**Hand-over note: remote-controlled tracked robot, building set**

The customer is a toy brand that sells building sets online. They want a robot that a child builds from loose parts and then drives: two tracks below, and above them a body with two arms, fists and a lit face. They plan 50,000 sets a year at a middle price.

What they need:

- Standing with arms down, at most 160 mm wide, 220 mm long and 230 mm high; under 450 g.
- At least 0.25 m/s on a smooth indoor floor. It must turn on the spot on a hard floor and on a rubber mat.
- 20 minutes of play per charge. The supply is 3.7 V, charged from 5 V USB. It answers their existing 2.4 GHz handset and stops when the signal is lost.
- The child poses arms and head by hand, and they stay put. Each fist holds a 10 g accessory on a 3.2 mm bar.
- The face shows several expressions, hearts for eyes among them.
- It fits their building system: holes at 8 mm pitch, 4.9 mm wide with a 6.2 x 0.8 mm recess; 4.8 mm pins; 4.8 mm cross axles with 1.8 mm ribs. The parts will be used again in other models.
- The child needs no tools and never meets bare circuits. The battery is reachable only with a screwdriver. European toy safety rules apply.

Returns are their sore point. A lost or broken part should go out by post as a single piece, and their service desk wants to change a battery or the electronics without disturbing the drive.

We make it in our own plastics moulding shop. Our presses run one colour at a time and we have no paint line. Bench labour is short, so only the powered units should be put together here.

# The design

## What the brief asks of the drive

The robot weighs about 400 g, so each track carries 2.0 N. The tracks stand on 83 mm of floor, and their middles are 104 mm apart. Turning on the spot drags them sideways. At a friction of 0.8 the bare skid takes 2.0 N x 0.8 x 83/4 mm x 23.2/52 = 15 mN m at each sprocket. Friction in links and bearings comes on top. I allow 41 mN m on rubber, an estimate to be tested.

The other load cases are small: 10 g in a fist, a 30 g head on its neck, and a child who lifts the robot by whatever sticks out.

## Choices that set the layout

| Question | Chosen | Rejected, and why |
|---|---|---|
| Two motors between the tracks | One above the other, facing opposite ways, in a box 39.8 mm wide | End to end: 2 x 36.3 mm plus walls is 76 mm. With bearing beams and tracks the robot is 177 mm wide; 160 is allowed |
| Reduction | Three spur stages, 90:1 | Two stages need a wheel of about 85 teeth, 43 mm at module 0.5, in a box 36.8 mm high inside. A worm at 40% efficiency gives 0.95 x 90 x 0.4 = 34 mN m, under the 41 needed |
| Track | Snapped rigid links | A rubber belt is outside our trade, and a torn one can't be mended with one posted link |
| Arm and neck joints | Friction pins | Servos add motors, wires and cost to joints that are set by hand; ratchets need special pieces |
| Face | Field of lamps behind a mask | A lit stencil shows one expression; a glass display is one more thing to break in the post |
| Body's lean | Triangle of system beams | A free friction joint can slip under a knock and leaves the child to guess the angle |

## Motors, gears and the pull at the track

Each side has a 130-size motor, 13,000 rpm at 3.7 V. The stages are 39/9, 40/10 and 52/10, which makes 90.1:1 and 144 rpm. Twelve teeth at 12 mm pitch give 0.35 m/s unloaded.

The driver limits each motor to 0.6 A, or 0.95 mN m, so the motor calls for no slip clutch. Whether a child who forces a track by hand does is still to be worked out. At 73% efficiency the sprocket gets 0.95 x 90.1 x 0.73 = 62 mN m. I rate it at 45 for running.

The last mesh carries 62/13 = 4.8 N. On 3.6 mm of face that is about 4.8/(3.6 x 0.5 x 0.3) = 9 MPa, low for nylon and acetal, whose teeth tire at about 20 MPa or more. Every mesh pairs the two materials.

Three steel pins, 2 mm thick, reach from one housing half through the middle plate into the other and carry the double gears. The middle plate also holds both motors by their faces and flats.

## Tracks without a tensioner

Each track has 24 links and runs over a 12-tooth sprocket, a top roller and a nose idler. Roller and idler are the same six-tooth piece. Nothing adjusts the track; the slack hangs in the upper runs.

The teeth are 4.2 mm wide between link webs 5 mm apart. Their sides taper over the top 2 mm, so a link that comes in askew is drawn onto the wheel.

The wheels hang on plastic cross axles, so the bearings must come close. Beams inside each track carry the axles to within 8.9 mm of the wheels' middle.

## A body that locks its own angle

The column's foot and the stay's foot are 4 pitches apart. The stay is 6 pitches long and meets the column 6 pitches up. That fixes the lean at asin(1/3) = 19.5 degrees and brings the top of the column over the middle of the ground contact. A second triangle of the same shape holds the chest level.

The worst load comes when a child lifts the robot by its front rail: 3.9 N at 85 mm from the column's foot. The stay's lever is 30 mm, so it takes 11 N.

## Joints that must stay where they are put

A pin's sprung ribs measure 5.0 mm free and go into 4.9 mm holes. I expect 13 mN m of friction from each. Squeezed acetal relaxes to about half within months, which leaves 6.5.

- Arm held level: 10 g at up to 55 mm is 5 mN m, about 7 with the arm's own weight.
- Head: at most 0.29 N x 28 mm = 8 mN m on two pins.

## Face, cell and wires

Each eye is a field of 7 x 8 LEDs at 3 mm pitch, enough for a heart seven dots wide. A constant-current driver feeds all 112.

In play the robot draws about 0.65 A, so a 300 mAh cell lasts 0.3/0.65 h = 28 minutes. With both tracks held it draws 1.35 A. A 1 C cell gives only 0.3 A; the 5 C grade gives 1.5 A.

Motor current goes straight from the cell to the two bridges. The slide switch feeds only the regulator and the face, 0.14 A, and puts the bridges to sleep.

The motor wires lie in channels of the middle plate, shut off from the gears. One four-core lead runs from the head, with slack at the neck, through a clip on the box to a keyed plug at the rear.

## What each piece is made of

At 50,000 sets, moulding suits every plastic piece that we make. Colours come from the plastic, and beams of several colours share a tool.

| Pieces | Material | Process and what it asks |
|---|---|---|
| Beams, connectors, bushes, arms, fists | ABS | Moulded; 0.7 degrees of draft on the beams, core pins that meet at the parting, side cores for crossed holes |
| Panels, trim, tiles, canisters | ABS | Moulded, hollowed to thin walls |
| Pins, cross axles, hose plugs | Acetal | Moulded, parted along the axis |
| Track links | Acetal | Moulded; side cores bore the hooks |
| Sprockets, idlers, hub dishes | ABS | Moulded |
| Drive housing, rear cap, cell tray, head shell, bezel, face mask | ABS | Moulded |
| Middle plate | Acetal | Moulded; each half of the tool reaches through to form the other side's motor cup |
| Gears | Acetal and nylon | Moulded |
| Window, light guide | Polycarbonate | Moulded |
| Circuit boards | FR4 | Etched and reflowed by a board maker; sockets and switch soldered through holes |

Bought: motors, cell, gear pins, screws, plugs and sockets, switch, the head's lead with its grommet, foam pad, and a corrugated polyethylene tube for the hose.

## Who builds what, and how it comes apart

We build two units. In the drive box, motors go into the middle plate and double gears onto their pins; then three screws close it. The tray with the cell and the main board slide in from the rear, and a cap with two screws holds them. Spare wire lets the board be plugged 30 mm outside the box. The head stacks up in its bezel and closes with four screws.

The child snaps and pushes the rest together. The last track link slides on at a right angle and swings down until it snaps.

For service, the head's plug is pulled off, then two screws free the rear cap. Board, tray and cell then come out, and the gear room stays shut. The neck beams cover the head's screws, so they come off before the face board.

## Check against the brief

- **Size:** met, 141 x 199 x 205 mm standing with arms down; 160 x 220 x 230 is allowed.
- **Mass:** 400 g estimated; to be weighed.
- **Speed:** 0.35 m/s unloaded; to be tested on the floor.
- **Turning on the spot:** to be tested. On rubber the estimate of 41 mN m leaves little under the running 45; the limit is 62. If it stalls, the reduction must rise.
- **Play time:** 28 minutes calculated; to be tested.
- **Supply and charging:** supply met with a 3.7 V cell; charging to be tested once the main board has its USB socket, which isn't in the model yet.
- **Handset and signal loss:** a 2.4 GHz radio is planned for the main board; link and stop to be tested.
- **Poses with 10 g:** 7 against 13 mN m when new, but 6.5 once the pins relax, which is too little. Their ribs must stand out further, then be tested. The fist's hole is as wide as the 3.2 mm bar, so its hold isn't shown; it needs ribs that squeeze.
- **Expressions:** the mask's 112 separate dots allow them; lamps and patterns are still to be added.
- **Building system:** met at the joining holes, pins and axles. The pin holes in track links and canisters lack the recess, which must be added. The shoulder's crossed holes lie 8 mm apart: 5.8 mm is enough for a wall between them, but puts the arm 2.2 mm off the grid. At 8 mm the right fist passes an estimated 1 mm over the apron as it swings in, which is to be tried on the first parts. Each hole in the head's sides lies one pitch in front of the lower hole in its lug. Off the grid lies, among others, the idler's axle, where two beams' end holes meet; the idler's beams are themselves on pitch.
- **No tools for the child, battery behind screws:** met.
- **No bare circuits:** both boards lie behind screwed covers; the openings round switch and sockets are to be tested with a probe.
- **Toy safety:** to be tested.
- **Single spare pieces, service without opening the drive:** met.
- **One colour, no paint:** met.
- **Bench labour:** met, only drive box and head are built here.
- **Price:** not costed. The many different moulds are its main risk.

Trade-offs, the first and last still open:

- The friction joints live on 0.1 mm of squeeze, so pins and holes need moulds that hold about 0.02 mm. Errors of that size on both cost 40% of the friction, which the larger ribs must cover.
- With all play taken up, the gears' contact ratio falls to about 1.05.
- Axles run in plain plastic bores, and nothing seals the tracks against dust.
- A wheel's axle yields at an estimated 50 N, so a robot that is stepped on may need new ones. The customer is to be asked whether posted axles will do; if not, they must be stronger.

design.py (build123d, millimetres) builds the pieces and their assembly, and ends with product, the parts list, where each made piece names the folder of its shop programs. Its other words: bodies: what moves as one, the first standing still; joins: how the copies of a body hold; joints: a tree, each at 0 in the pose drawn; flexible: thin and springy; loops: pins that close a linkage; couples: gears, screws, belts and cables; followers: pushed along until they touch; rolls: how it runs on the floor; cables: drawn only; order: each copy with the way it comes from, and how far; show: about six seconds of the product at work; along: threaded on before the wire is fixed; yearly: how many are made in a year; spec: the ratings, loads, sizes and flows of such a product; drives: what moves each axis; tools: tool points with their payload; tolerances: datums, sizes and fits that matter, by piece. Part 1 of 3:

FILE: design.py
"""Remote-controlled tracked robot, built from a studless building set. It faces -y; its left side is +x."""
import math
from collections import defaultdict
from functools import cache

from build123d import *


# ---- The studless building system: pitch, beam section, pin hole, pin, cross axle and stud
U = 8
WIDE, THICK, THIN = 7.4, 7.8, 3.9
HOLE, BORE, BORE_DEEP = 4.9, 6.2, 0.8
PIN, PIN_LIP, PIN_CORE, PIN_COLLAR, PIN_SHORT = 4.8, 5.7, 3, 6, 0.1
PIN_SLOT, PIN_ROOT, PIN_WINDOW = 1.2, 1.2, (6.4, 2.4)  # each leg's root lies that far from the start of its layer
PIN_RIB, PIN_RIB_AT = 5, 3.6  # free size; a hole springs the legs in by 0.1, which holds 13 mN m and leaves the lips 0.3 of catch
AXLE, AXLE_RIB, AXLE_SHORT = 4.8, 1.8, 1.8  # an axle is so much short of its pitches, and its gate mark stays off a socket's floor
CROSS, CROSS_RIB, SOCKET_DEEP = 4.7, 1.9, 7.6  # a cross hole grips two of the axle's four ribs, so that its wall springs oval; about 25 N pull it off
WHEEL_CROSS = 4.74  # a wheel's hub is stiffer than a bush
STUD, STUD_HIGH, STUD_SEAT, STUD_END, TILE, TILE_WALL, TILE_GROOVE = 4.8, 1.7, 4.72, 4.78, 3.2, 1.15, 0.25
REACH, ELBOW_BEND = 12, 8  # a connector's mouth from its centre; an elbow's bend
WALL, DRAFT, SHUT_OFF = 1.6, 0.7, 4  # walls on which a mould's halves shut lean by the last
EYE = WIDE / 2

# ---- Tracks. Places in the side view are (y, z)
TRACK_X, LINK_WIDE, LINK_PITCH = 52, 37, 12
LINK_UNDER, LINK_PLATE, LINK_TREAD = 2.4, 3.8, 4.8  # heights over the hinge line
LINK_RIBS, LINK_RIB = (-4.8, -1.6, 1.6, 4.8), 1.4
BARREL, BARREL_LONG, STUB, HOOK_BORE, HOOK_MOUTH, HOOK, HOOK_WIDE = 4, 7.2, 2.2, 2.4, 1.6, 4.8, 1.6
STUB_FLATS, HOOK_ON = 1.5, 4.5  # a link that is held at a right angle slides on over the flats, by that far
LINK_NOTCH = BARREL_LONG / 2 + HOOK_WIDE + 0.4
SPROCKET_TEETH, IDLER_TEETH, TOOTH_WIDE = 12, 6, 4.2
TOOTH_LEAD, TOOTH_TAPER = 2, 35  # both sides of a tooth taper over that height, and draw a link that comes in askew onto the wheel
SPROCKET_AT, ROLLER_AT = (0, 28), (-32, 52)
SEAT_PLAY, SEAT_SINK = 0.3, 0.04  # a barrel's room between two teeth, and how much of it the track takes on idler and roller
LINKS, LINK_RANGE, CLOSING_LINK, SPROCKET_TURN = 24, (-8.8, 90), 19, -73
DISH = 24

# ---- Drive box; X runs back from the output axis, Y up, Z out from the seam
BOX_FRONT, BOX_REAR, BOX_HIGH, BOX_HALF, BOX_CORNER = -68, 46, 40, 19.9, 4
BOX_FLOOR = BOX_HALF - WALL
BOX_BOSSES = [(-60, y) for y in (-12, 12)]
BOX_HOLES = [(x + s * U / 2, y) for x, y in BOX_BOSSES for s in (-1, 1)]
RIDGE_HOLES = [-U * k for k in range(8)]
FRONT_WALL_X, REAR_WALL_X, INNER_WALL = -51, 15.5, 1.5  # they shut the gear room off from the pin holes and from the cell
BOX_SCREWS = [(FRONT_WALL_X, 0), (12.6, 12.2), (12.6, -12.2)]
SCREW, SCREW_HEAD, SCREW_PILOT, SCREW_CLEAR, SCREW_POST = 2.2, 4.2, 1.75, 2.4, 4.4
LONG_SCREW, SHORT_SCREW, POST_TOP = 9.5, 6.5, 2  # the left half's posts stand that far into the right half
CARRIER, CARRIER_FRONT, CARRIER_REAR, JOURNAL = 2, -55, 16.2, 4.2
MODULE, SHIFT, BACKLASH, PINION_TIP = 0.5, 0.35, 0.1, 0.9  # contact ratios of 1.3 to 1.4, and 1.05 with all play taken up
MOTOR_TEETH, FIRST_TEETH, SECOND_TEETH, OUTPUT_TEETH = 9, (39, 10), (40, 10), 52  # 90.1 : 1
MOTOR_Y, FIRST_Y = 9.2, 7.6
SECOND_AT = (-MODULE * (SECOND_TEETH[1] + OUTPUT_TEETH) / 2, 0)
FIRST_AT = (SECOND_AT[0] - math.sqrt((MODULE * (FIRST_TEETH[1] + SECOND_TEETH[0]) / 2) ** 2 - FIRST_Y**2), FIRST_Y)
MOTOR_AT = (FIRST_AT[0] - math.sqrt((MODULE * (MOTOR_TEETH + FIRST_TEETH[0]) / 2) ** 2 - (MOTOR_Y - FIRST_Y) ** 2), MOTOR_Y)
PINION_Z, FIRST_Z, SECOND_Z, OUTPUT_Z = (13.4, 18.4), (10.55, 13.8, 16.2), (5, 11, 13.4), (6, 9.6)
GEAR_STOP, GEAR_PIN, GEAR_PIN_LONG, GEAR_BORE, GEAR_HUB, PIN_SEAT, POCKET_FLOOR = 16.6, 2, 37.5, 2.1, 4, 2.08, 19
CARRIER_SEAT, BOX_ZONE, CARRIER_ZONE = 2.12, 0.1, 0.12  # a gear pin's hole in the carrier; the zones in which its seats lie
OUTPUT_HUB, OUTPUT_PLAY, OUTPUT_END, OUTPUT_FLOOR = 7.2, 0.2, 27.9, 15
MOTOR_D, MOTOR_FLATS, MOTOR_BODY, MOTOR_CAP, MOTOR_FACE = 20.1, 15.1, 25, 5, 9.4  # 130-size motor
MOTOR_BOSS, MOTOR_BOSS_HIGH, MOTOR_REAR, MOTOR_REAR_HIGH, MOTOR_SHAFT, MOTOR_SHAFT_LONG = 6.1, 1.6, 10, 2.3, 2, 9
MOTOR_TAB, MOTOR_TABS, MOTOR_FLOAT, CUP_WALL, CUP_TOP = (5.5, 5.2), 2.2, 0.3, 1.3, 10.4
DUCT_FROM, DUCT_TO, DUCT_Y, DUCT_WALL, DUCT_TOP = -22, 9, -16.1, 1.1, 3.6  # the way of the other half's motor wires
CELL_THICK, CELL_WIDE, CELL_LONG, CELL_PAD = 6, 20, 31.5, 1  # 602030 pouch
TRAY_X, TRAY_WIDE, TRAY_DEEP, TRAY_WALL, TRAY_LEGS = 16.3, 23.4, 7.4, 1.2, (17, 20)  # the pouch has 0.4 and its foam to swell into
BOARD_WIDE, BOARD_HIGH, BOARD_THICK, BOARD_X = 36, 36, 1.6, 36.9
CLIP_X, CLIP_LONG, CLIP_MOUTH, PLUG_GRIP, PLUG_BOOT = 20, 6, 2, (12, 7, 9), 5  # the head lead's clip on the box, and its plug
REAR_CAP_WIDE, REAR_CAP_HIGH, REAR_CAP_SKIRT, REAR_CAP_SCREW = 36.5, 36.2, 1.3, (14.2, 3.9)  # the screw's place: off the middle, and behind the board
HEAD_PORT, SWITCH_PORT, USB_PORT = (11.5, 10.7, 5.4), (0, 5, 2.5), (-11, 12, 8)  # height of each opening's middle, then its long and its short side
PH_PITCH, PH_WIDE, PH_HIGH, PH_HOLE = 2, 4.5, 6, 0.75  # JST PH connector
INNER_SOCKETS = [(13.5, 8, 3), (13.5, -7, 2), (-13.5, 7, 2)]  # across, up and ways: cell, right motor, left motor
SWITCH_BODY, SWITCH_LEVER, SWITCH_TRAVEL, SWITCH_PINS, SWITCH_PIN_HOLE = (8.5, 3.7, 3.5), (2, 1.5, 5), 2, (-2.5, 0, 2.5), 0.9

# ---- Chassis and apron
DECK_Z = ROLLER_AT[1]
BOW_AT = (-56, 16)  # corner hole of the bowed side plates
BOW_NOSE, BOW_ARC, BOW_BAND, BOW_WEB = -39.5, [(-39.5, 9), (-28.5, 28), (-2, 36)], 4, 1.3
BOW_PINS, IDLER_PIN = [(BOW_AT[0] - U, BOW_AT[1]), BOW_AT], (BOW_AT[0], BOW_AT[1] + 3 * U)
BUMPER_AT, BUMPER_ARC, BUMPER_HALF = (-72, 16), [(-18, 2), (-15.5, 9), (-9, 12)], 11.9
KEEL_AT, KEEL_SLOPE, NOSE_WAIST = (-88, 44), 42, 1.9  # between its two eyes the web is set back by the waist
APRON_LUGS = [(-72, DECK_Z), (-64, DECK_Z)]
CREST_AT, CREST_SLOPE = (APRON_LUGS[0][0] + U / 2, DECK_Z + U * math.sin(math.radians(60))), 35  # one pitch from each lug
APRON_BEND, APRON_SLOPE, APRON_START, APRON_CHORD, APRON_SKIN = 80, 53, 2.3, 36, 1.9  # the skin starts so far over the nose hole, below the barrel's crown
APRON_PLAN = [(2, 3.4), (22, 16.5), (34.5, 26.5), (38.5, 26), (39.5, 3.4)]  # along the chord, outward
RECESS_PLAN = [(25, 4.2), (28, 4.2), (31, 6.6), (46, 7.2)]  # the stepped recess beside the crest, likewise
RECESS_SIDE = [(25.5, 9), (25.5, 4.5), (28.9, 1.9), (45, 0), (45, 9)]  # along the chord, upward

# ---- Column and chest
FOOT_AT, STAY_AT, STAY_UP, DECK_PINS = (-16, DECK_Z), (-48, DECK_Z), 48, (-56, -40)
LEAN = math.degrees(math.asin(1 / 3))  # set by braced triangles whose sides are as 2 : 3 : 3
COLUMN_LONG, PANEL_FROM, PANEL_LONG, PANEL_DEEP, PANEL_ROUND = 80, 32, 32, 24, 2.5
CHEST_PANEL_HALF, CHEST_PANEL_ROUND, CHEST_PANEL_HIGH, CHEST_PANEL_RIB, CHEST_SLOT = 27.9, 16, 24, 3.5, 1.5
RAIL_DROOP, HOSE_DROOP = 40, 11
TILE_BRACKET_UNDER, TILE_BRACKET_FACE, COLLAR_BRACKET_FACE = 6.4, 8.8, 8
CANISTER, CANISTER_LONG, CANISTER_WALL, CANISTER_PORTS = 27, 34, 1.4, (1.5 * U, 3.5 * U)
CANISTER_RING, RING_EYES, RING_FLAT = 26.4, 1.5 * U, 8.1  # the ring's eyes lie so far above and below its axis
CAP, CAP_RIBS, CAP_RIB_PITCH, CAP_DOME, CAP_SOCKET = 26.5, 3, 6, 4, 6
HOSE, HOSE_BORE, HOSE_WALL, HOSE_RIB_PITCH = 13, 9.8, 0.4, 3.5  # corrugated tube of nominal size 10
HOSE_X, HOSE_ARCS = 3 * U, [(28, 38), (162, 24)]  # radius and angle of each bend from the plug on; a third closes the loop
HOSE_KNEE, HOSE_HEEL, HOSE_ARM, HOSE_NECK, HOSE_COLLAR, HOSE_SPIGOT = 35, 2, 10, 6, 1.5, 8

# ---- Head; X across, Y up, Z out of the face
HEAD_WIDE, HEAD_HIGH, HEAD_DEEP, HEAD_RIM, HEAD_TILT = 72, 40, 14, 2, 21
SCREEN_WIDE, SCREEN_HIGH, BEZEL_DEEP = 56, 31, 1.5
BEZEL_LIP, GATE_ROOM, GATE_SINK = 1, 5, 0.7
WINDOW_WIDE, WINDOW_HIGH, WINDOW_THICK = 58, 33, 1
MASK_THICK, GUIDE_THICK, GUIDE_WIDE, GUIDE_HIGH = 1.2, 1, 45, 24
FACE_BOARD_WIDE, FACE_BOARD_HIGH, FACE_BOARD_THICK, FACE_BOARD_Z = 54, 32, 1.2, -6.1
HEAD_SCREWS = [(x, y) for x in (-31.5, 31.5) for y in (-13.5, 13.5)]
HEAD_POSTS = [(x, y) for x in (-24, 24) for y in (-13, 13)]
FACE_PEGS, FACE_PEG_HOLE, LEAD_HOLE = [(-24.5, -7.5), (24.5, 7.5)], 2, 0.8
HEAD_LUG_X, HEAD_LUG_Z, HEAD_LUG_HOLES, HEAD_PORT_Z = 24, -18, (-2.5, 5.5), -10  # each side hole lies one pitch in front of its lug's lower hole
HEAD_BOSS = 6.4  # behind each side hole; it ends where a beam's far counterbore begins, so that a pin's lips spring out
HEAD_BOSS_X = HEAD_WIDE / 2 - THICK + BORE_DEEP + HEAD_BOSS / 2
NECK_IN_HEAD = (-10.5, -26)
LEAD, LEAD_AT, GROMMET, GROMMET_LIP, WIRE = 2.6, (0, 2), 4, 1.2, 0.9
LEAD_PADS = [(x, 13) for x in (-3, -1, 1, 3)]
DOT, DOT_HOLE, DOT_PITCH, EYE_X, EYE_COLUMNS, EYE_ROWS = 1.65, 2, 3, 12, 7, 8  # each eye is a full field of dots, on which hearts, rings and lids are lit
DOTS = {(s, row, column): (s * EYE_X + (column - (EYE_COLUMNS - 1) / 2) * DOT_PITCH, ((EYE_ROWS - 1) / 2 - row) * DOT_PITCH)
        for s in (1, -1) for row in range(EYE_ROWS) for column in range(EYE_COLUMNS)}

# ---- Arms. In the fist X runs along the hand from the wrist, Y up, Z toward the back of the hand
SHOULDER_DROP = U  # the crossed holes lie one pitch apart
SHOULDER_POSE, SPREAD_POSE, ELBOW_POSE = {1: -16, -1: 20}, {1: 7, -1: 22}, {1: 23, -1: -25}
ELBOW_RANGE, SPREAD_RANGE, NECK_RANGE = (-95, 113), {1: (-41, 145), -1: (-44, 150)}, [-110, 5]  # the arms' count from hanging straight; each ends where pieces meet
SWING_CLEAR, SPREAD_CLEAR = 20, 82  # lifted so far, an arm is clear of rail, hose and track
ARM_OVAL, ARM_OVAL_AT, ARM_NECK, ARM_CORE = (8.1, 5.9), (4.1, 2.3), 5.6, 3.6  # half axes and middle of the upper arm's round body
FIST_DROP, FIST_YAW, FIST_TAPER, WRIST_GAP, PEG_LONG = 23, 26, 2, 2, 7.5
FIST_MIDDLE, FINGER, FINGER_GAP, FINGER_DEEP = -1.5, 4.3, 1.2, 1.4
KNUCKLE, FINGER_JOINT, FINGER_TIP = (22.5, 7.8), (28.5, 0), (22, -5)  # along the hand, and toward its back
FIST_PLAN = [(-2, 3), (3, 5), KNUCKLE, FINGER_JOINT, FINGER_TIP, (6, -4.2), (-2, -2.5)]
FIST_TOP, FIST_BOTTOM = FIST_MIDDLE + 2 * FINGER, FIST_MIDDLE - 2 * FINGER
FIST_SIDE = [(2.4, -10), (-1, 3.8), (14, FIST_TOP), (31, FIST_TOP), (31, FIST_BOTTOM), (16, FIST_BOTTOM), (11, FIST_BOTTOM + 1)]
THUMB, THUMB_ROOT, THUMB_TIP, THUMB_OUT = 5, (10, 2.8), (20, 5), 6
PALM, PALM_AT, PALM_FLOOR = (13, 8.4), (11.5, -3.8), 3
BACK_PLATE, BACK_PLATE_AT = (5, 7), (3.6, -4.2)
HOLLOW_PLAN, HOLLOW_FLOOR = [(2, 2.4), (21.6, 5.2), (25.4, 0.8), (20.6, -2.8), (9, -2.2), (2, -1)], 2.2
GRIP, GRIP_AT = 3.2, (21.8, 1.4)  # it takes the system's 3.2 bar

LOW, HIGH = (Align.CENTER, Align.CENTER, Align.MIN), (Align.CENTER, Align.CENTER, Align.MAX)


def step(at, length, angle):
    return at[0] + length * math.cos(math.radians(angle)), at[1] + length * math.sin(math.radians(angle))


def heading(a, b):
    return math.degrees(math.atan2(b[1] - a[1], b[0] - a[0]))


def minus(a, b):
    return a[0] - b[0], a[1] - b[1]


def apex(a, to_a, b, to_b):
    """The corner of a braced triangle, to the right of the line from a to b."""
    base = math.dist(a, b)
    return step(a, to_a, heading(a, b) - math.degrees(math.acos((to_a**2 + base**2 - to_b**2) / (2 * to_a * base))))


def pitch_radius(teeth):
    return LINK_PITCH / 2 / math.sin(math.pi / teeth)


# ================================================================ features that the pieces share


def turned(*profile):
    """A solid of revolution about Z through (radius, z) points."""
    with BuildPart() as solid:
        with BuildSketch(Plane.XZ):
            Polygon(*profile, align=None)
        revolve(axis=Axis.Z)
    return solid.part


@cache
def pin_hole(thick=THICK):
    """The system's pin hole, counterbored at both ends, centred on z = 0."""
    top = [(HOLE / 2, thick / 2 - BORE_DEEP), (BORE / 2 - 0.02, thick / 2 - BORE_DEEP), (BORE / 2, thick / 2), (0, thick / 2)]
    return turned(*[(r, -z) for r, z in top[::-1]], *top)


def cross(across=AXLE, rib=AXLE_RIB):
    with BuildSketch() as section:
        Rectangle(U, rib)
        Rectangle(rib, U)
        Circle(across / 2, mode=Mode.INTERSECT)
    return section.sketch


def cross_grip(across=CROSS):
    with BuildSketch() as section:
        Rectangle(U, CROSS_RIB)
        Circle(across / 2, mode=Mode.INTERSECT)
        with BuildLine():  # the other two ribs have room
            Polyline((-CROSS_RIB / 2, 2.25), (-0.5, HOLE / 2), (0.5, HOLE / 2), (CROSS_RIB / 2, 2.25), (CROSS_RIB / 2, -2.25), (0.5, -HOLE / 2), (-0.5, -HOLE / 2), (-CROSS_RIB / 2, -2.25), close=True)
        make_face()
    return section.sketch


@cache
def cross_hole(thick=THICK, across=CROSS):
    """The system's axle hole, centred on z = 0. It has a lead-in at both ends, and grips over no more than it does in a bush."""
    grip = min(thick, THICK) / 2 - BORE_DEEP
    with BuildPart() as hole:
        extrude(cross_grip(across), thick / 2, both=True)
        for way in (1, -1):
            add(turned((0, way * grip), (2.55, way * grip), (2.65, way * thick / 2), (0, way * thick / 2)))
    return hole.part


@cache
def socket(deep=SOCKET_DEEP):
    """A blind axle hole, from its mouth at z = 0 down."""
    with BuildPart() as hole:
        extrude(cross_grip(), -deep)
        add(turned((0, -0.4), (2.55, -0.4), (2.65, 0), (0, 0)))
    return hole.part


def drafted(wide, long, z0, z1, corner=0.0, at=(0, 0), draft=DRAFT):
    """A block of that size at z0, which narrows toward z1."""
    with BuildPart() as block:
        for z, less in ((z0, 0), (z1, 2 * abs(z1 - z0) * math.tan(math.radians(draft)))):
            with BuildSketch(Plane.XY.offset(z)), Locations(at):
                RectangleRounded(wide - less, long - less, corner - less / 2) if corner else Rectangle(wide - less, long - less)
        loft(ruled=True)
    return block.part


def post(across, z0, z1, draft=DRAFT):
    """A round boss or core of that diameter at z0, which narrows toward z1."""
    return turned((0, z0), (across / 2, z0), (across / 2 - abs(z1 - z0) * math.tan(math.radians(draft)), z1), (0, z1))


def eased(core, radius, end=-1):
    """A core with the edges of its top rounded, or with end = 0 those of its bottom: its pocket has no sharp corner at the floor."""
    with BuildPart() as rounded:
        add(core)
        fillet(rounded.edges().group_by(Axis.Z)[end], radius)
    return rounded.part


def seat(across, mouth, floor, lead=0.3):
    """A round hole along Z, from the lead-in at its mouth to its floor."""
    return turned((0, mouth), (across / 2 + lead, mouth), (across / 2, mouth + math.copysign(lead, floor - mouth)), (across / 2, floor), (0, floor))


def along_x(x, y=0.0, z=0.0, way=1):
    return Plane((x, y, z), x_dir=(0, 1, 0), z_dir=(way, 0, 0)).location


def along_y(x, y=0.0, z=0.0, way=1):
    return Plane((x, y, z), x_dir=(1, 0, 0), z_dir=(0, way, 0)).location


# ================================================================ beams


def beam(holes, foot=1, first=pin_hole):
    """A beam along X; with a foot, a second leg runs along Y from its first hole."""
    with BuildPart() as piece:
        with BuildSketch() as outline:
            if holes == 1:
                Circle(EYE)
            else:
                SlotCenterPoint(((holes - 1) * U / 2, 0), (0, 0), WIDE)
            if foot > 1:
                SlotCenterPoint((0, (foot - 1) * U / 2), (0, 0), WIDE)
                fillet(outline.vertices().sort_by_distance((EYE, EYE))[0], 0.4)
        extrude(amount=THICK / 2, both=True, taper=DRAFT)
        add(first(), mode=Mode.SUBTRACT)
        for at in [(k * U, 0) for k in range(1, holes)] + [(0, k * U) for k in range(1, foot)]:
            with Locations(at):
                add(pin_hole(), mode=Mode.SUBTRACT)
    return piece.part


def make_spacer():
    return beam(1)


def make_beam_2():
    return beam(2)


def make_beam_3():
    return beam(3)


def make_beam_4():
    return beam(4)


def make_beam_5():
    return beam(5)


def make_beam_6():
    return beam(6)


def make_beam_7():
    return beam(7)


def make_beam_9():
    return beam(9)


def make_beam_11():
    return beam(11)


def make_stay():
    return beam(7, first=cross_hole)


def make_corner_beam():
    return beam(2, 2)


def make_bent_beam_3x3():
    return beam(3, 3)


def make_bent_beam_4x2():
    return beam(4, 2)


def make_bent_beam_5x3():
    return beam(5, 3)


def make_bow_plate():
    """Thin quarter-round frame with a sunken web; two of them side by side guard each track."""
    with BuildPart() as plate:
        with BuildSketch() as outline:
            with BuildLine():
                Polyline((EYE, BOW_ARC[2][1]), (EYE, -EYE), (BOW_NOSE, -EYE), BOW_ARC[0])
                knee = TangentArc(BOW_ARC[0], BOW_ARC[1], tangent=(0, 1))
                TangentArc(BOW_ARC[1], BOW_ARC[2], tangent=knee % 1)
                Line(BOW_ARC[2], (EYE, BOW_ARC[2][1]))
            make_face()
            fillet(outline.vertices().filter_by(lambda v: v.X > 0 or v.Y < 0), 3)
        extrude(amount=THIN / 2, both=True)
        with BuildSketch() as window:
            with BuildLine():
                nose = (BOW_NOSE + BOW_BAND, 5)
                Polyline((-EYE, BOW_ARC[2][1] - BOW_BAND), (-EYE, nose[1]), nose, (nose[0], BOW_ARC[0][1]))
                knee = TangentArc((nose[0], BOW_ARC[0][1]), step(BOW_ARC[1], BOW_BAND, -60), tangent=(0, 1))
                TangentArc(knee @ 1, (-EYE, BOW_ARC[2][1] - BOW_BAND), tangent=knee % 1)
            make_face()
            fillet(window.vertices().filter_by(lambda v: v.X > -U or v.Y < 6), 1.2)
        for way in (1, -1):
            extrude(Plane.XY.offset(way * BOW_WEB / 2) * window.sketch, THIN, dir=(0, 0, way), mode=Mode.SUBTRACT)
        with Locations(*[(0, k * U) for k in range(4)], *[(-k * U, 0) for k in (1, 3, 4)]):
            add(pin_hole(THIN), mode=Mode.SUBTRACT)
        with Locations(minus(BUMPER_AT, BOW_AT)):
            add(cross_hole(THIN), mode=Mode.SUBTRACT)
    return plate.part


# ================================================================ pins, axles and connectors


def pin_core(end, middle):
    return post(PIN_CORE, end, middle)


def pin(layers):
    """Slotted friction pin: one layer below its collar at z = 0, the others above. Ribs and lips stand only on the backs of its sprung legs."""
    ends, back = (PIN_SHORT - U, layers * U - U - PIN_SHORT), PIN / 2 - 0.05
    rib = turned((0, -1.1), (back - 0.2, -1.1), (back, -0.5), (back, 0.5), (back - 0.2, 1.1), (0, 1.1))
    lip = turned((0, -1), (back - 0.5, -1), (back, -0.5), (back - 0.5, 0), (0, 0))  # 45 degrees on and off: about 30 N
    legs, middle = [Rot(X=180), Pos(Z=layers * U - 2 * U)], [Pos(Z=U / 2)] * (layers - 2)
    with BuildPart() as piece:
        add(turned((0, ends[0]), (PIN / 2 - 0.2, ends[0]), (PIN / 2, ends[0] + 0.2), (PIN / 2, ends[1] - 0.2), (PIN / 2 - 0.2, ends[1]), (0, ends[1])))
        Cylinder(PIN_COLLAR / 2, 1.5)
        with Locations(*[leg * Pos(Z=PIN_RIB_AT) for leg in legs], *middle), PolarLocations(PIN_RIB / 2 - back, 2):
            add(rib)
        with Locations(*[leg * Pos(Z=U - PIN_SHORT) for leg in legs]), PolarLocations(PIN_LIP / 2 - back, 2):
            add(lip)
        for z in ends:
            add(pin_core(z, sum(ends) / 2), mode=Mode.SUBTRACT)
        with BuildSketch(Plane.XZ):  # slots with round roots
            with Locations(*[(0, (leg * Pos(Z=PIN_ROOT + U / 2)).position.Z) for leg in legs]):
                SlotOverall(U, PIN_SLOT, rotation=90)
            if layers > 2:
                with Locations((0, U / 2)):
                    SlotOverall(*PIN_WINDOW, rotation=90)
        extrude(amount=U, both=True, mode=Mode.SUBTRACT)
    return piece.part


def make_pin():
    return pin(2)


def make_long_pin():
    return pin(3)


def axle(pitches, stop=False):
    half = (pitches * U - (1 if stop else AXLE_SHORT)) / 2
    with BuildPart() as piece:
        extrude(cross(), half, both=True)
        add(turned((0, -half), (1.9, -half), (2.9, 1 - half), (2.9, half - 1), (1.9, half), (0, half)), mode=Mode.INTERSECT)
        if stop:  # a head that lies in a counterbore
            with Locations((0, 0, -half - 0.3)):
                Cylinder(PIN_COLLAR / 2, 0.6, align=LOW)
    return piece.part


def make_axle_2():
    return axle(2)


def make_axle_3():
    return axle(3)


def make_axle_5():
    return axle(5)


def make_axle_7():
    return axle(7)


def make_axle_9():
    return axle(9)


def make_stop_axle():
    return axle(4, stop=True)


def bush(long, waist):
    half = long / 2
    top = [(waist / 2, half - 1.3), (EYE, half - 1), (EYE, half), (0, half)]
    with BuildPart() as piece:
        add(turned(*[(r, -z) for r, z in top[::-1]], *top))
        add(cross_hole(long), mode=Mode.SUBTRACT)
    return piece.part


def make_bush():
    return bush(THICK, 6.8)


def make_half_bush():
    return bush(THIN, 6.8)


def sleeve(pitches):
    long = pitches * U - 0.2
    with BuildPart() as piece:
        Cylinder(EYE, long)
        chamfer(piece.edges().filter_by(GeomType.CIRCLE), 0.2)
        add(cross_hole(long), mode=Mode.SUBTRACT)
    return piece.part


def make_sleeve():
    return sleeve(1)


def make_long_sleeve():
    return sleeve(2)


def make_eye_connector():
    with BuildPart() as piece:
        with BuildSketch():
            Circle(EYE)
        extrude(amount=THICK / 2, both=True, taper=DRAFT)
        with Locations(along_x(0)):
            Cylinder(EYE - 0.1, REACH - 0.1, align=LOW)
        add(pin_hole(), mode=Mode.SUBTRACT)
        with Locations(along_x(REACH - 0.1)):
            add(socket(), mode=Mode.SUBTRACT)
    return piece.part


def make_elbow():
    """Quarter bend about the origin with an axle socket at (12, 0) and at (0, 12)."""
    with BuildPart() as piece:
        with BuildLine() as path:
            FilletPolyline((REACH, 0.1), (REACH, REACH), (0.1, REACH), radius=ELBOW_BEND)
        with BuildSketch(Plane((REACH, 0.1, 0), x_dir=(0, 0, 1), z_dir=(0, 1, 0))):
            Circle(EYE)
        sweep(path=path.line)
        with Locations(along_y(REACH, 0.1, way=-1), along_x(0.1, REACH, way=-1)):
            add(socket(SOCKET_DEEP - 0.1), mode=Mode.SUBTRACT)
    return piece.part


def make_upper_arm():
    """X down the arm, Y outward: an oval body with a pin hole and an axle hole, and on a neck below it the elbow's eye."""
    with BuildPart() as oval:
        with BuildSketch(Plane.XY.shift_origin(ARM_OVAL_AT)):
            Ellipse(*ARM_OVAL)
            split(bisect_by=Plane.XZ)
        revolve(axis=Axis((*ARM_OVAL_AT, 0), (1, 0, 0)))
        Box(4 * U, 4 * U, THICK, mode=Mode.INTERSECT)
    with BuildPart() as arm:
        with BuildSketch():
            SlotCenterPoint((U / 2, 0), (0, 0), THICK - 0.1)
        extrude(amount=THICK / 2, both=True, taper=DRAFT)
        add(oval.part)
        with Locations(along_y(2 * U)):
            Cylinder(EYE, THICK)
        for way in (1, -1):
            add(drafted(ARM_NECK, WIDE - 0.4, 0, way * ARM_NECK / 2, at=(1.5 * U, 0), draft=2))
            add(drafted(U / 2, HOLE - 0.3, way * THICK / 2, way * (THICK / 2 - 0.6), at=(U / 4, 0)), mode=Mode.SUBTRACT)  # the pin hole's mouth is drawn out
        with Locations((0, 0), along_y(2 * U)):
            add(pin_hole(), mode=Mode.SUBTRACT)
        with Locations((U, 0)):
            add(cross_hole(), mode=Mode.SUBTRACT)
        with Locations(along_y(U / 2)):
            add(post(ARM_CORE, 1.5 * U, HOLE / 2 + 0.5), mode=Mode.SUBTRACT)
    return arm.part


def make_wrist_block():
    """A short beam with a pin hole along Z and an axle hole along Y."""
    with BuildPart() as piece:
        with BuildSketch():
            SlotCenterPoint((U / 2, 0), (0, 0), WIDE)
        extrude(amount=THICK / 2, both=True, taper=DRAFT)
        add(pin_hole(), mode=Mode.SUBTRACT)
        with Locations(along_y(U)):
            add(cross_hole(WIDE), mode=Mode.SUBTRACT)
    return piece.part


def make_shoulder():
    """Two crossed eyes, along Z and along X, set off by Y; one piece serves both sides."""
    with BuildPart() as piece:
        with BuildSketch():
            Circle(EYE)
        extrude(amount=THICK / 2, both=True, taper=DRAFT)
        with Locations(along_x(0, SHOULDER_DROP)):
            Cylinder(EYE, THICK)
        for way in (1, -1):
            add(drafted(6.8, SHOULDER_DROP, 0, way * 3.4, at=(0, SHOULDER_DROP / 2), draft=2))
        with Locations((0, 0), along_x(0, SHOULDER_DROP)):
            add(pin_hole(), mode=Mode.SUBTRACT)
    return piece.part


# ================================================================ track and wheels


def make_track_link():
    """X across, Y along the run, Z outward from the hinge line. The barrel's stubs snap into the next link's hooks."""
    half, cheek = LINK_PITCH / 2, BARREL_LONG / 2
    hook_x, notch = cheek + 0.2 + HOOK_WIDE / 2, LINK_NOTCH
    with BuildPart() as link:
        with BuildSketch(Plane.XY.offset(LINK_UNDER)):
            Rectangle(LINK_WIDE, LINK_PITCH - 0.6)
        extrude(amount=LINK_PLATE - LINK_UNDER)
        with BuildSketch(Plane.XY.offset(LINK_UNDER)):  # lips that close the gap on a wheel
            with GridLocations(LINK_WIDE / 2 + notch, LINK_PITCH - 1.7, 2, 2):
                Rectangle(LINK_WIDE / 2 - notch, 1.1)
        extrude(amount=-1.1)
        with BuildSketch(Plane.XY.offset(LINK_PLATE)):  # tread: cross ribs, a ring round each hole, a wave between them
            with Locations(*[(0, y) for y in LINK_RIBS]):
                Rectangle(LINK_WIDE, LINK_RIB)
            Rectangle(2 * U, 5, mode=Mode.SUBTRACT)
            with Locations((U, 0), (-U, 0)):
                Circle(3.6)
            with BuildLine():
                wave = ThreePointArc((-5, -1), (0, 1), (5, -1))
            SlotArc(wave, 1.2)
        extrude(amount=LINK_TREAD - LINK_PLATE)
        with Locations((0, half, 0)):
            Box(2 * notch, 6.4, 3 * LINK_TREAD, mode=Mode.SUBTRACT)
        with Locations((0, -half, 0)):
            Box(2 * cheek + 0.4, 6.4, 3 * LINK_TREAD, mode=Mode.SUBTRACT)
        with Locations((U, 0), (-U, 0)):  # a boss round each pin hole
            add(post(7, LINK_UNDER, -0.5, 2))
            add(turned((0, -1), (HOLE / 2, -1), (HOLE / 2, LINK_UNDER), (2.7, LINK_TREAD), (0, LINK_TREAD)), mode=Mode.SUBTRACT)
        with Locations(along_x(0, half)):
            Cylinder(BARREL / 2, BARREL_LONG)
        with BuildSketch(Plane.YZ), Locations((half, 0)):
            Circle(STUB / 2)
            Rectangle(STUB + 1, STUB_FLATS, mode=Mode.INTERSECT)
        extrude(amount=notch - 0.2, both=True)
        with Locations((0, half, 0)):
            add(drafted(BARREL_LONG - 0.1, 2.6, 0.5, LINK_TREAD - 0.4, draft=3))
        for x in (cheek - 0.6, 0.6 - cheek):
            with BuildSketch(Plane.YZ.offset(x)):
                Polygon((1.2, LINK_UNDER + 0.1), (half - BARREL / 2, -0.2), (half, -0.2), (half, 3.2), (1.2, 3.2), align=None)
            extrude(amount=0.5, both=True)
        for x in (hook_x, -hook_x):
            with BuildSketch(Plane.YZ.offset(x)):
                with Locations((-half, 0)):
                    Circle(HOOK / 2)
                Polygon((-half, 1), (-half + HOOK / 2 - 0.2, 0.4), (-2, LINK_UNDER + 0.2), (-half, LINK_UNDER + 0.2), align=None)
                with Locations((-half, 0)):
                    Circle(HOOK_BORE / 2, mode=Mode.SUBTRACT)
                    Polygon((-HOOK_MOUTH / 2, 0), (-HOOK_MOUTH / 2, -1.2), (-1.3, -2.6), (1.3, -2.6), (HOOK_MOUTH / 2, -1.2), (HOOK_MOUTH / 2, 0), align=None, mode=Mode.SUBTRACT)
            extrude(amount=HOOK_WIDE / 2, both=True)
    return link.part


def wheel(teeth):
    """Sprocket with a tooth on +X; each flank is the arc on which a barrel swings in."""
    radius, seat, half = pitch_radius(teeth), BARREL / 2 + SEAT_PLAY, 180 / teeth
    here, ahead = (radius, 0), step((0, 0), radius, 2 * half)
    flank = [step(ahead, LINK_PITCH - seat, heading(ahead, here) + a) for a in (0, 6, 11 if teeth < 8 else 9)]
    turn = lambda p, a: step((0, 0), math.hypot(*p), heading((0, 0), p) + a)
    other = [turn((x, -y), 2 * half) for x, y in flank[::-1]]
    with BuildPart() as piece:
        with BuildSketch():
            with BuildLine():
                for k in range(teeth):
                    a = half * (2 * k + 1)
                    ThreePointArc(turn((flank[0][0], -flank[0][1]), a), turn((radius - seat, 0), a), turn(flank[0], a))
                    ThreePointArc(*[turn(p, a) for p in flank])
                    Line(turn(flank[2], a), turn(other[0], a))
                    ThreePointArc(*[turn(p, a) for p in other])
            make_face()
        extrude(amount=TOOTH_WIDE / 2, both=True)
        rim, face = math.hypot(*flank[2]) - TOOTH_LEAD, TOOTH_WIDE / 2
        add(turned((0, -face), (rim, -face), (rim + face / math.tan(math.radians(TOOTH_TAPER)), 0), (rim, face), (0, face)), mode=Mode.INTERSECT)
        with BuildSketch():  # dished to an even wall between rim and hub
            Circle(radius - seat - 2)
        pocket = extrude(amount=TOOTH_WIDE / 2 - 1, mode=Mode.PRIVATE)
        with Locations((0, 0, 1), (0, 0, -TOOTH_WIDE / 2)):
            add(pocket, mode=Mode.SUBTRACT)
        with BuildSketch():
            Circle(EYE)
        extrude(amount=THICK / 2, both=True, taper=DRAFT)
        add(cross_hole(THICK, WHEEL_CROSS), mode=Mode.SUBTRACT)
        if radius > 2 * U:
            with PolarLocations(1.5 * U, 6):
                Cylinder(4, THICK, mode=Mode.SUBTRACT)
    return piece.part


def make_sprocket():
    return wheel(SPROCKET_TEETH)


def make_idler():
    return wheel(IDLER_TEETH)


def make_hub_dish():
    with BuildPart() as dish:
        with BuildSketch(Plane.XZ):
            with BuildLine():
                Polyline((DISH / 2, 1.2), (DISH / 2, 0), (DISH / 2 - 1.3, 0), (EYE, 1.8), (EYE - 0.1, -THICK / 2), (0, -THICK / 2), (0, THICK / 2), (EYE, THICK / 2))
                RadiusArc((EYE, THICK / 2), (DISH / 2, 1.2), DISH)
            make_face()
        revolve(axis=Axis.Z)
        add(cross_hole(), mode=Mode.SUBTRACT)
    return dish.part


# ================================================================ panels and trim

KEEL_PINS = [KEEL_AT, step(KEEL_AT, U, KEEL_SLOPE - 90)]
APRON_HOLES = [minus(p, KEEL_AT) for p in (*KEEL_PINS, *APRON_LUGS, CREST_AT)]
CHORD = Plane((0, 0, 0), x_dir=(*step((0, 0), 1, APRON_CHORD), 0), z_dir=(*step((0, 0), 1, APRON_CHORD - 90), 0))


def crest_room():
    """The stepped recess in an apron panel, in which the crest's black and blue cross pieces lie."""
    with BuildPart() as room:
        with BuildSketch(Plane((0, 0, -THICK / 2), x_dir=CHORD.x_dir, z_dir=(0, 0, 1))):
            Polygon(*RECESS_SIDE, align=None)
        extrude(amount=1.5 * U, taper=SHUT_OFF)
        with BuildSketch(CHORD):
            Polygon((RECESS_PLAN[0][0], -U), (RECESS_PLAN[-1][0], -U), *RECESS_PLAN[::-1], align=None)
        extrude(amount=2 * U, both=True, mode=Mode.INTERSECT)
    return room.part


def make_apron_left():
    """Swept wing on a web, with a round barrel at its nose and a recess in its top edge; the origin is the nose hole."""
    centre = step((0, 0), APRON_BEND - APRON_START, APRON_SLOPE - 90)
    radial = Plane((*centre, 0), x_dir=(*step((0, 0), 1, APRON_SLOPE + 100), 0), z_dir=(*step((0, 0), 1, APRON_SLOPE + 10), 0))
    bend, tip = Axis((*centre, 0), (0, 0, -1)), max(z for _, z in APRON_PLAN) + 1
    nose, chin, lug_1, lug_2, crest = APRON_HOLES
    with BuildPart() as wing:
        with BuildSketch(radial):
            Polygon((APRON_BEND - APRON_SKIN, 0), (APRON_BEND + 1, 0), (APRON_BEND + 1, tip), (APRON_BEND - APRON_SKIN + 0.35, tip), align=None)
        revolve(axis=bend, revolution_arc=50)
        with BuildSketch(CHORD) as plan:
            Polygon(*APRON_PLAN, align=None)
            fillet(plan.vertices().filter_by(lambda v: v.Y > 10), 1.5)
        extrude(amount=20, both=True, mode=Mode.INTERSECT)
    with BuildPart() as panel:
        with BuildSketch(Plane.XY.offset(-THICK / 2)):
            front = [step(step(at, NOSE_WAIST, KEEL_SLOPE), along, KEEL_SLOPE - 90) for at, along in ((nose, 0), (chin, -1))]
            Polygon(*front, (lug_1[0] - 4, lug_1[1] - 4), lug_1, lug_2, crest, step(crest, U / 2, APRON_CHORD + 90), (8, 12), align=None)
            offset(amount=EYE)
        extrude(amount=THICK, taper=DRAFT)
        add(wing.part)
        with BuildSketch(radial):  # the crown falls away toward the tip
            with BuildLine():
                Polyline((APRON_BEND - 0.6, tip), (APRON_BEND + 20, tip), (APRON_BEND + 20, -U / 2), (APRON_BEND, -U / 2))
                ThreePointArc((APRON_BEND, -U / 2), (APRON_BEND - 0.25, tip / 2 - 2), (APRON_BEND - 0.6, tip))
            make_face()
        revolve(axis=bend, revolution_arc=50, mode=Mode.SUBTRACT)
        with Locations(nose, chin):
            add(post(THICK - 0.1, -THICK / 2, THICK / 2))
        with Locations(*APRON_HOLES):
            add(pin_hole(), mode=Mode.SUBTRACT)
        add(crest_room(), mode=Mode.SUBTRACT)
        with BuildSketch(Plane.XY.offset(-THICK / 2)):  # cored from the inner side
            Polygon((4, 3.5), (8.5, -1), (11.5, 3.5), (11.5, 10.5), (15.5, 13.5), (15.5, 16), (9.5, 11), align=None)
        extrude(amount=THICK - WALL, taper=DRAFT, mode=Mode.SUBTRACT)
    return panel.part


def make_apron_right():
    with BuildPart() as panel:
        add(make_apron_left())
        mirror(about=Plane.XY, mode=Mode.REPLACE)
    return panel.part


def make_bumper():
    nose, brow, top = BUMPER_ARC
    with BuildSketch() as outline:
        with BuildLine():
            under, over = step((0, 0), THICK / 2, -105), step((0, 0), THICK / 2, 50)
            ThreePointArc(under, (THICK / 2, 0), over)
            Line(over, top)
            ThreePointArc(top, brow, nose)
            Line(nose, under)
        make_face()
    with BuildSketch(Plane.XY.offset(BUMPER_HALF)) as hollow:
        add(outline.sketch)
        offset(amount=-1.15)
    with BuildPart() as bumper:
        extrude(outline.sketch, BUMPER_HALF, taper=DRAFT)
        extrude(hollow.sketch, THIN / 2 - BUMPER_HALF, taper=DRAFT, mode=Mode.SUBTRACT)
        mirror(about=Plane.XY)
        add(cross_hole(THIN), mode=Mode.SUBTRACT)
    return bumper.part


def make_column_panel():
    """X along the column, Y forward, Z outward: five holes at the back and one in each front corner."""
    half, front = PANEL_LONG / 2, PANEL_DEEP + EYE
    with BuildPart() as panel:
        with BuildSketch(), Locations((0, PANEL_DEEP / 2)):
            RectangleRounded(PANEL_LONG + WIDE, PANEL_DEEP + WIDE, EYE)
        extrude(amount=THICK / 2, both=True, taper=DRAFT)
        with BuildSketch(Plane.YZ):  # rounded leading edge
            with Locations((front - 0.1, THICK / 2 - 0.1)):
                Rectangle(2 * PANEL_ROUND - 0.2, 2 * PANEL_ROUND - 0.2)
            with Locations((front - PANEL_ROUND + 0.1, THICK / 2 - PANEL_ROUND + 0.1)):
                Circle(PANEL_ROUND, mode=Mode.SUBTRACT)
        extrude(amount=PANEL_LONG, both=True, mode=Mode.SUBTRACT)
        for wide, deep in ((PANEL_LONG + WIDE - 2 * WALL, PANEL_DEEP - WIDE), (PANEL_LONG - WIDE, front - WALL - EYE)):  # hollow from the inner side
            add(eased(drafted(wide, deep, -THICK / 2, THICK / 2 - WALL, 1.2, (0, EYE + deep / 2)), WALL / 2), mode=Mode.SUBTRACT)
        for x in (half, -half):  # the front pins sit in square notches
            add(drafted(BORE + 0.4, BORE + 0.4, THICK / 2, THICK / 2 - 0.6, 1, (x - math.copysign(0.2, x), PANEL_DEEP - 0.1)), mode=Mode.SUBTRACT)
        with Locations(*[(k * U, 0) for k in range(-2, 3)], (half, PANEL_DEEP), (-half, PANEL_DEEP)):
            add(pin_hole(), mode=Mode.SUBTRACT)
    return panel.part


def chest_section(inset, half, draft=DRAFT):
    """The chest panel's quarter-round body, less inset, and half long each way."""
    radius, centre = CHEST_PANEL_ROUND - inset, (THIN - CHEST_PANEL_ROUND, -THICK / 2 - 0.2)
    with BuildPart() as body:
        with BuildSketch(Plane.YZ):
            with BuildLine():
                CenterArc(centre, radius, 0, 90)
                Polyline((centre[0], centre[1] + radius), (-2 * CHEST_PANEL_HIGH, centre[1] + radius), (-2 * CHEST_PANEL_HIGH, centre[1]), (centre[0] + radius, centre[1]))
            make_face()
        extrude(amount=2 * CHEST_PANEL_HALF, both=True)
        low = THIN - CHEST_PANEL_HIGH - 2 * inset
        add(drafted(2 * half, -2 * low, -THICK / 2, CHEST_PANEL_ROUND, draft=draft), mode=Mode.INTERSECT)
    return body.part


def make_chest_panel():
    """X along the chest, Y up, Z outward; its two pin holes break out through the curved skin in long slots."""
    holes = [(2 * U, 0), (-2 * U, 0)]
    with BuildPart() as bosses:
        with Locations(*holes):
            add(drafted(WIDE + 1, WIDE + 1 + CHEST_SLOT, CHEST_PANEL_ROUND - THICK / 2, -THICK / 2, EYE, (0, -CHEST_SLOT / 2)))
        add(chest_section(WALL / 2, CHEST_PANEL_HALF), mode=Mode.INTERSECT)
    with BuildPart() as panel:
        add(chest_section(0, CHEST_PANEL_HALF))
        add(chest_section(WALL, CHEST_PANEL_HALF - WALL), mode=Mode.SUBTRACT)
        add(chest_section(CHEST_PANEL_RIB, CHEST_PANEL_HALF + 2), mode=Mode.SUBTRACT)
        add(bosses.part)
        with Locations(*holes):
            add(pin_hole(), mode=Mode.SUBTRACT)
            add(drafted(BORE + 0.3, BORE + 0.3 + CHEST_SLOT, CHEST_PANEL_ROUND - THICK / 2, THICK / 2 - BORE_DEEP, BORE / 2, (0, -CHEST_SLOT / 2)), mode=Mode.SUBTRACT)
    return panel.part


def studs(across, rows=1):
    return [((k - (across - 1) / 2) * U, (r - (rows - 1) / 2) * U) for k in range(across) for r in range(rows)]


def tile(long):
    """Hollow tile with a nail groove; its thin walls touch each stud on two ribs, and hold it with 3.5 N."""
    wide, gap = long * U - 0.2, THICK - 2 * TILE_WALL
    with BuildPart() as piece:
        add(drafted(wide, THICK, TILE_GROOVE, TILE))
        chamfer(piece.edges().group_by(Axis.Z)[-1], 0.2)
        Box(wide - 2 * TILE_GROOVE, THICK - 2 * TILE_GROOVE, TILE_GROOVE, align=LOW)
        with BuildSketch():
            Rectangle(wide - 2 * TILE_WALL, gap)
            with Locations(*studs(long)):
                Rectangle(0.9, gap, mode=Mode.SUBTRACT)
            Rectangle(wide, 0.9, mode=Mode.SUBTRACT)
            Rectangle((long - 1) * U + STUD_END, STUD_SEAT)
        extrude(amount=TILE - TILE_WALL, mode=Mode.SUBTRACT)
    return piece.part


def stud():
    return turned((0, 0), (STUD / 2, 0), (STUD / 2 - 0.02, STUD_HIGH - 0.2), (STUD / 2 - 0.22, STUD_HIGH), (0, STUD_HIGH))


def make_chest_tile():
    return tile(4)


def make_collar_tile():
    return tile(3)


def fork_eye(rows, widest, thick=THICK):
    """One cheek of a fork, which narrows down from that height: an axle hole along X at each y of rows."""
    middle, long = sum(rows) / len(rows), max(rows) - min(rows) + WIDE
    with BuildPart() as eye:
        add(drafted(thick, long + 0.2, widest, -EYE, at=(0, middle)))
        if widest < EYE:
            add(drafted(thick, long + 0.2, widest, EYE, at=(0, middle)))
        with BuildSketch(Plane.YZ):
            with Locations((middle, U / 2)):
                RectangleRounded(long + 0.4, WIDE + U, EYE)
        extrude(amount=U, both=True, mode=Mode.INTERSECT)
        with Locations(*[along_x(thick / 2, y) for y in rows]):
            add(socket(U), mode=Mode.SUBTRACT)
    return eye.part


def make_tile_bracket():
    """A studded plate on a fork; Z forward from the axle holes"""
    with BuildPart() as bracket:
        add(drafted(4 * U - 0.2, 2 * U - 0.2, TILE_BRACKET_UNDER, TILE_BRACKET_FACE))
        with Locations(*[(x, y, TILE_BRACKET_FACE) for x, y in studs(4, 2)]):
            add(stud())
        with PolarLocations(0.75 * U, 2):
            add(fork_eye((-U / 2, U / 2), TILE_BRACKET_UNDER, THIN))
    return bracket.part


def make_collar_bracket():
    """A studded brick above a fork; Z forward from the axle holes."""
    with BuildPart() as bracket:
        with PolarLocations(U, 2):
            add(fork_eye((0,), 0))
        with Locations((U, 0), (-U, 0)):
            add(drafted(THICK - 1, 2.4, 0, 2.9, at=(0, U / 2)))
        add(drafted(3 * U - 0.2, THICK, 0, COLLAR_BRACKET_FACE, at=(0, U)))
        add(drafted(3 * U - 3.2, THICK - 3, 0, COLLAR_BRACKET_FACE - WALL, 0.5, (0, U)), mode=Mode.SUBTRACT)
        with Locations(*[(x, U, COLLAR_BRACKET_FACE) for x, _ in studs(3)]):
            add(stud())
    return bracket.part


def make_canister_ring():
    """It carries the chest panel's curve on to the canister; X outward, Y up. It is the same from both faces, and is cut back where the chest's beams lie.
    Its spine has a pin hole below, an axle socket above and the canister's axle hole between them"""
    with BuildSketch() as outline:
        Circle(CANISTER_RING / 2)
        with Locations((-EYE, -RING_FLAT)):
            Rectangle(CANISTER, CANISTER, align=(Align.MIN, Align.MIN), mode=Mode.INTERSECT)
    with BuildSketch(Plane.XY.offset(EYE)) as pocket:
        Circle(CANISTER_RING / 2 - WALL)
        with Locations((WALL - EYE, WALL - RING_FLAT)):
            Rectangle(CANISTER, 2 * RING_FLAT - WALL - 0.5, align=(Align.MIN, Align.MIN), mode=Mode.INTERSECT)
        Circle(EYE + 0.2, mode=Mode.SUBTRACT)
        fillet(pocket.vertices(), 0.7)
    with BuildPart() as ring:
        extrude(outline.sketch, EYE, taper=DRAFT)
        extrude(pocket.sketch, WALL / 2 - EYE, taper=DRAFT, mode=Mode.SUBTRACT)
        add(drafted(WIDE - 0.4, U / 2, 0, 2.8, at=(0, -RING_FLAT - 0.5), draft=2))
        mirror(about=Plane.XY)
        with Locations(along_x(0, -RING_EYES)):
            Cylinder(EYE - 0.1, THICK)
            add(pin_hole(), mode=Mode.SUBTRACT)
        with Locations(along_x(-THICK / 2, RING_EYES, way=-1)):
            Cylinder(EYE - 0.1, SOCKET_DEEP + 1, align=HIGH)
            add(socket(), mode=Mode.SUBTRACT)
        add(cross_hole(WIDE), mode=Mode.SUBTRACT)
    return ring.part


def make_canister():
    """A cup from its floor at z = 0 to its mouth, with two pin holes straight through it, off its middle."""
    with BuildPart() as can:
        add(post(CANISTER, CANISTER_LONG - 0.2, 0))
        chamfer(can.edges().group_by(Axis.Z)[0], 0.6)
        add(eased(post(CANISTER - 2 * CANISTER_WALL, CANISTER_LONG, WALL), WALL / 2, 0), mode=Mode.SUBTRACT)
        add(post(WIDE + 0.2, WALL, THICK))
        fillet(can.edges().filter_by_position(Axis.Z, WALL - 0.01, WALL + 0.01).sort_by(SortBy.LENGTH)[0], WALL / 2)
        with Locations((0, 0, THICK / 2)):
            add(cross_hole(), mode=Mode.SUBTRACT)
        with Locations(*[along_x(0, U, z) for z in CANISTER_PORTS]):
            Cylinder(HOLE / 2, CANISTER, mode=Mode.SUBTRACT)
    return can.part


CAP_LONG = CAP_RIBS * CAP_RIB_PITCH

def make_canister_cap():
    """Ribbed cap, open at z = 0, with a domed end and an axle socket inside."""
    with BuildPart() as cap:
        with BuildSketch(Plane.XZ):
            with BuildLine():
                for k in range(CAP_RIBS):
                    z = k * CAP_RIB_PITCH
                    ThreePointArc((CAP / 2 - 1.2, z), (CAP / 2, z + CAP_RIB_PITCH / 2), (CAP / 2 - 1.2, z + CAP_RIB_PITCH))
                TangentArc((0, CAP_LONG + CAP_DOME), (CAP / 2 - 1.2, CAP_LONG), tangent=(1, 0))
                Line((0, CAP_LONG + CAP_DOME), (0, CAP_LONG + CAP_DOME - WALL))
                TangentArc((0, CAP_LONG + CAP_DOME - WALL), (CAP / 2 - 2.8, CAP_LONG - 1), tangent=(1, 0))
                Polyline((CAP / 2 - 2.8, CAP_LONG - 1), (CAP / 2 - 2.6, 0), (CAP / 2 - 1.2, 0))
            make_face()
        revolve(axis=Axis.Z)
        add(post(WIDE + 0.4, CAP_LONG + CAP_DOME - 1, CAP_SOCKET))
        with Locations(Location((0, 0, CAP_SOCKET), (180, 0, 0))):
            add([socket(), post(2.6, -SOCKET_DEEP, CAP_SOCKET + 2 - CAP_LONG - CAP_DOME)], mode=Mode.SUBTRACT)
    return cap.part


HOSE_END = step((HOSE_X, REACH + HOSE_HEEL), HOSE_ARM, 90 - HOSE_KNEE)  # across, and back from the pins of its two eyes


@cache
def hose_line():
    """The hose's middle line: it leaves each plug outward and closes in an oval loop."""
    with BuildLine() as path:
        last = PolarLine(HOSE_END, HOSE_SPIGOT, 90 - HOSE_KNEE)
        for radius, angle in HOSE_ARCS:
            last = JernArc(last @ 1, last % 1, radius, angle)
        TangentArc(last @ 1, (-(last @ 1).X, (last @ 1).Y), tangent=last % 1)
        mirror(path.edges().filter_by(lambda edge: edge.center().X > 1), Plane.YZ)
    return path.wire()


def make_hose():
    """Soft corrugated tube, cut to length and bent by the builder; its ribs are drawn full"""
    ribs, root = round(hose_line().length / HOSE_RIB_PITCH), (HOSE_BORE + HOSE_WALL) / 2 + 0.05
    rib = turned((root, -1.1), (HOSE / 2 - 0.5, -1), (HOSE / 2, -0.5), (HOSE / 2, 0.5), (HOSE / 2 - 0.5, 1), (root, 1.1))
    across = lambda part: Plane(hose_line() @ part, x_dir=(0, 0, 1), z_dir=hose_line() % part)
    with BuildPart() as hose:
        with BuildSketch(across(0)):
            Circle(HOSE_BORE / 2 + HOSE_WALL)
            Circle(HOSE_BORE / 2, mode=Mode.SUBTRACT)
        sweep(path=hose_line())
        with Locations(*[across((k + 0.5) / ribs) for k in range(ribs)]):
            add(rib)
    return hose.part


PLUG_AXLE = Pos(Z=-HOSE_ARM) * Rot(Y=HOSE_KNEE) * Pos(Z=-HOSE_HEEL)  # where a plug's axle end starts, along -Z


def make_hose_plug():
    """Angle connector: a barbed spigot above z = 0 that sticks in the hose, a collar, and past the knee an axle end"""
    bore, collar, long = HOSE_BORE / 2, HOSE_BORE / 2 + HOSE_WALL, SOCKET_DEEP - 0.4
    barbs = [point for z in (HOSE_SPIGOT - 6, HOSE_SPIGOT - 3) for point in ((bore - 0.3, z), (bore + 0.04, z), (bore + 0.04, z + 1))]
    with BuildPart() as axle_end:
        extrude(cross(), -long)
        add(turned((0, -long), (1.9, -long), (2.9, 1 - long), (2.9, 0), (0, 0)), mode=Mode.INTERSECT)
    with BuildPart() as plug:
        with BuildLine() as knee:
            FilletPolyline((0, 0, -HOSE_COLLAR), (0, 0, -HOSE_ARM), PLUG_AXLE.position, radius=HOSE_NECK * 0.75)
        with BuildSketch(Plane.XY.offset(-HOSE_COLLAR)):
            Circle(HOSE_NECK / 2)
        sweep(path=knee.line)
        add(PLUG_AXLE * axle_end.part)
        add(turned((0, -HOSE_COLLAR), (collar, -HOSE_COLLAR), (collar, 0), (bore - 0.3, 0), *barbs, (bore - 0.5, HOSE_SPIGOT), (0, HOSE_SPIGOT)))
        add([post(HOSE_BORE - 3, HOSE_SPIGOT, 0), post(HOSE_NECK / 2, 0, 1 - HOSE_ARM)], mode=Mode.SUBTRACT)
    return plug.part


def wrist(s=-1):
    """Where the wrist block's face lies in the fist of that side: X along the peg, toward the hand."""
    return Rot(Z=FIST_DROP) * Rot(Y=s * FIST_YAW) * Pos(X=-WRIST_GAP)


def thumb_groove():
    """The hollow in the top of the fist, from the wrist to the grip hole."""
    with BuildPart() as hollow:
        with BuildSketch(Plane.XZ.offset(-HOLLOW_FLOOR)) as floor:
            Polygon(*HOLLOW_PLAN, align=None)
            fillet(floor.vertices(), 1)
        extrude(amount=U, dir=(0, 1, 0), taper=-DRAFT)
    return hollow.part


def finger_gap():
    """The V between two fingers, from the knuckle round the joint to the tip."""
    with BuildPart() as gap:
        for x, z in (step(KNUCKLE, 2, heading(FINGER_JOINT, KNUCKLE)), FINGER_JOINT, step(FINGER_TIP, 2, heading(FINGER_JOINT, FINGER_TIP))):
            with BuildSketch(Plane.XY.offset(z)):
                Polygon((x - FINGER_DEEP, -0.15), (x + FINGER_DEEP, 0.15 - FINGER_GAP), (x + FINGER_DEEP, FINGER_GAP - 0.15), (x - FINGER_DEEP, 0.15), align=None)
        loft(ruled=True)
    return gap.part


def make_fist_right():
    """Closed hand: four fingers bent at knuckle and joint, a thumb over them, a hollow palm, a grip hole and an axle peg."""
    with BuildPart() as peg:
        extrude(wrist() * along_x(2 * WRIST_GAP) * cross(), -2 * U)
        split(bisect_by=Plane(Rot(Z=FIST_DROP) * along_x(-PEG_LONG)))
    with BuildPart() as thumb:
        with BuildSketch(), Locations(step(THUMB_ROOT, math.dist(THUMB_ROOT, THUMB_TIP) / 2, heading(THUMB_ROOT, THUMB_TIP))):
            SlotCenterToCenter(math.dist(THUMB_ROOT, THUMB_TIP), THUMB, rotation=heading(THUMB_ROOT, THUMB_TIP))
        extrude(amount=-THUMB_OUT, taper=FIST_TAPER)
        fillet(thumb.edges().group_by(Axis.Z)[0], 1.8)
    with BuildPart() as fist:
        with BuildSketch() as side_view:
            Polygon(*FIST_SIDE, align=None)
            fillet(side_view.vertices().sort_by(Axis.X)[:2], 1.5)
        extrude(amount=U + 1, dir=(0, 0, 1), taper=FIST_TAPER)
        mirror(about=Plane.XY)
        with BuildSketch(Plane.XZ) as top_view:
            Polygon(*FIST_PLAN, align=None)
            fillet(top_view.vertices().filter_by(lambda v: v.X > 0), 1.2)
        extrude(amount=2 * U, both=True, mode=Mode.INTERSECT)
        with Locations(*[(0, FIST_MIDDLE + k * FINGER) for k in (-1, 0, 1)]):
            add(finger_gap(), mode=Mode.SUBTRACT)
        add(thumb.part)
        add(peg.part)
        add(eased(drafted(*PALM, -U, PALM_FLOOR, 2, PALM_AT, FIST_TAPER), 1), mode=Mode.SUBTRACT)
        with Locations(Pos(FIST_PLAN[1][0], 0, FIST_PLAN[1][1]) * Rot(Y=-heading(*FIST_PLAN[1:3]))):  # plate on the back of the hand
            add(drafted(*BACK_PLATE, 0.1, -0.5, 0.8, BACK_PLATE_AT, 15), mode=Mode.SUBTRACT)
        add(thumb_groove(), mode=Mode.SUBTRACT)
        with Locations(along_y(GRIP_AT[0], z=GRIP_AT[1])):
            Cylinder(GRIP / 2, 3 * U, mode=Mode.SUBTRACT)
    return fist.part


def make_fist_left():
    with BuildPart() as fist:
        add(make_fist_right())
        mirror(about=Plane.XY, mode=Mode.REPLACE)
    return fist.part


# ================================================================ head

HEAD_FLOOR = WALL - HEAD_DEEP
HEAD_SEAT = HEAD_FLOOR + 2  # where the bezel's posts meet the shell
MASK_Z = -BEZEL_DEEP - WINDOW_THICK
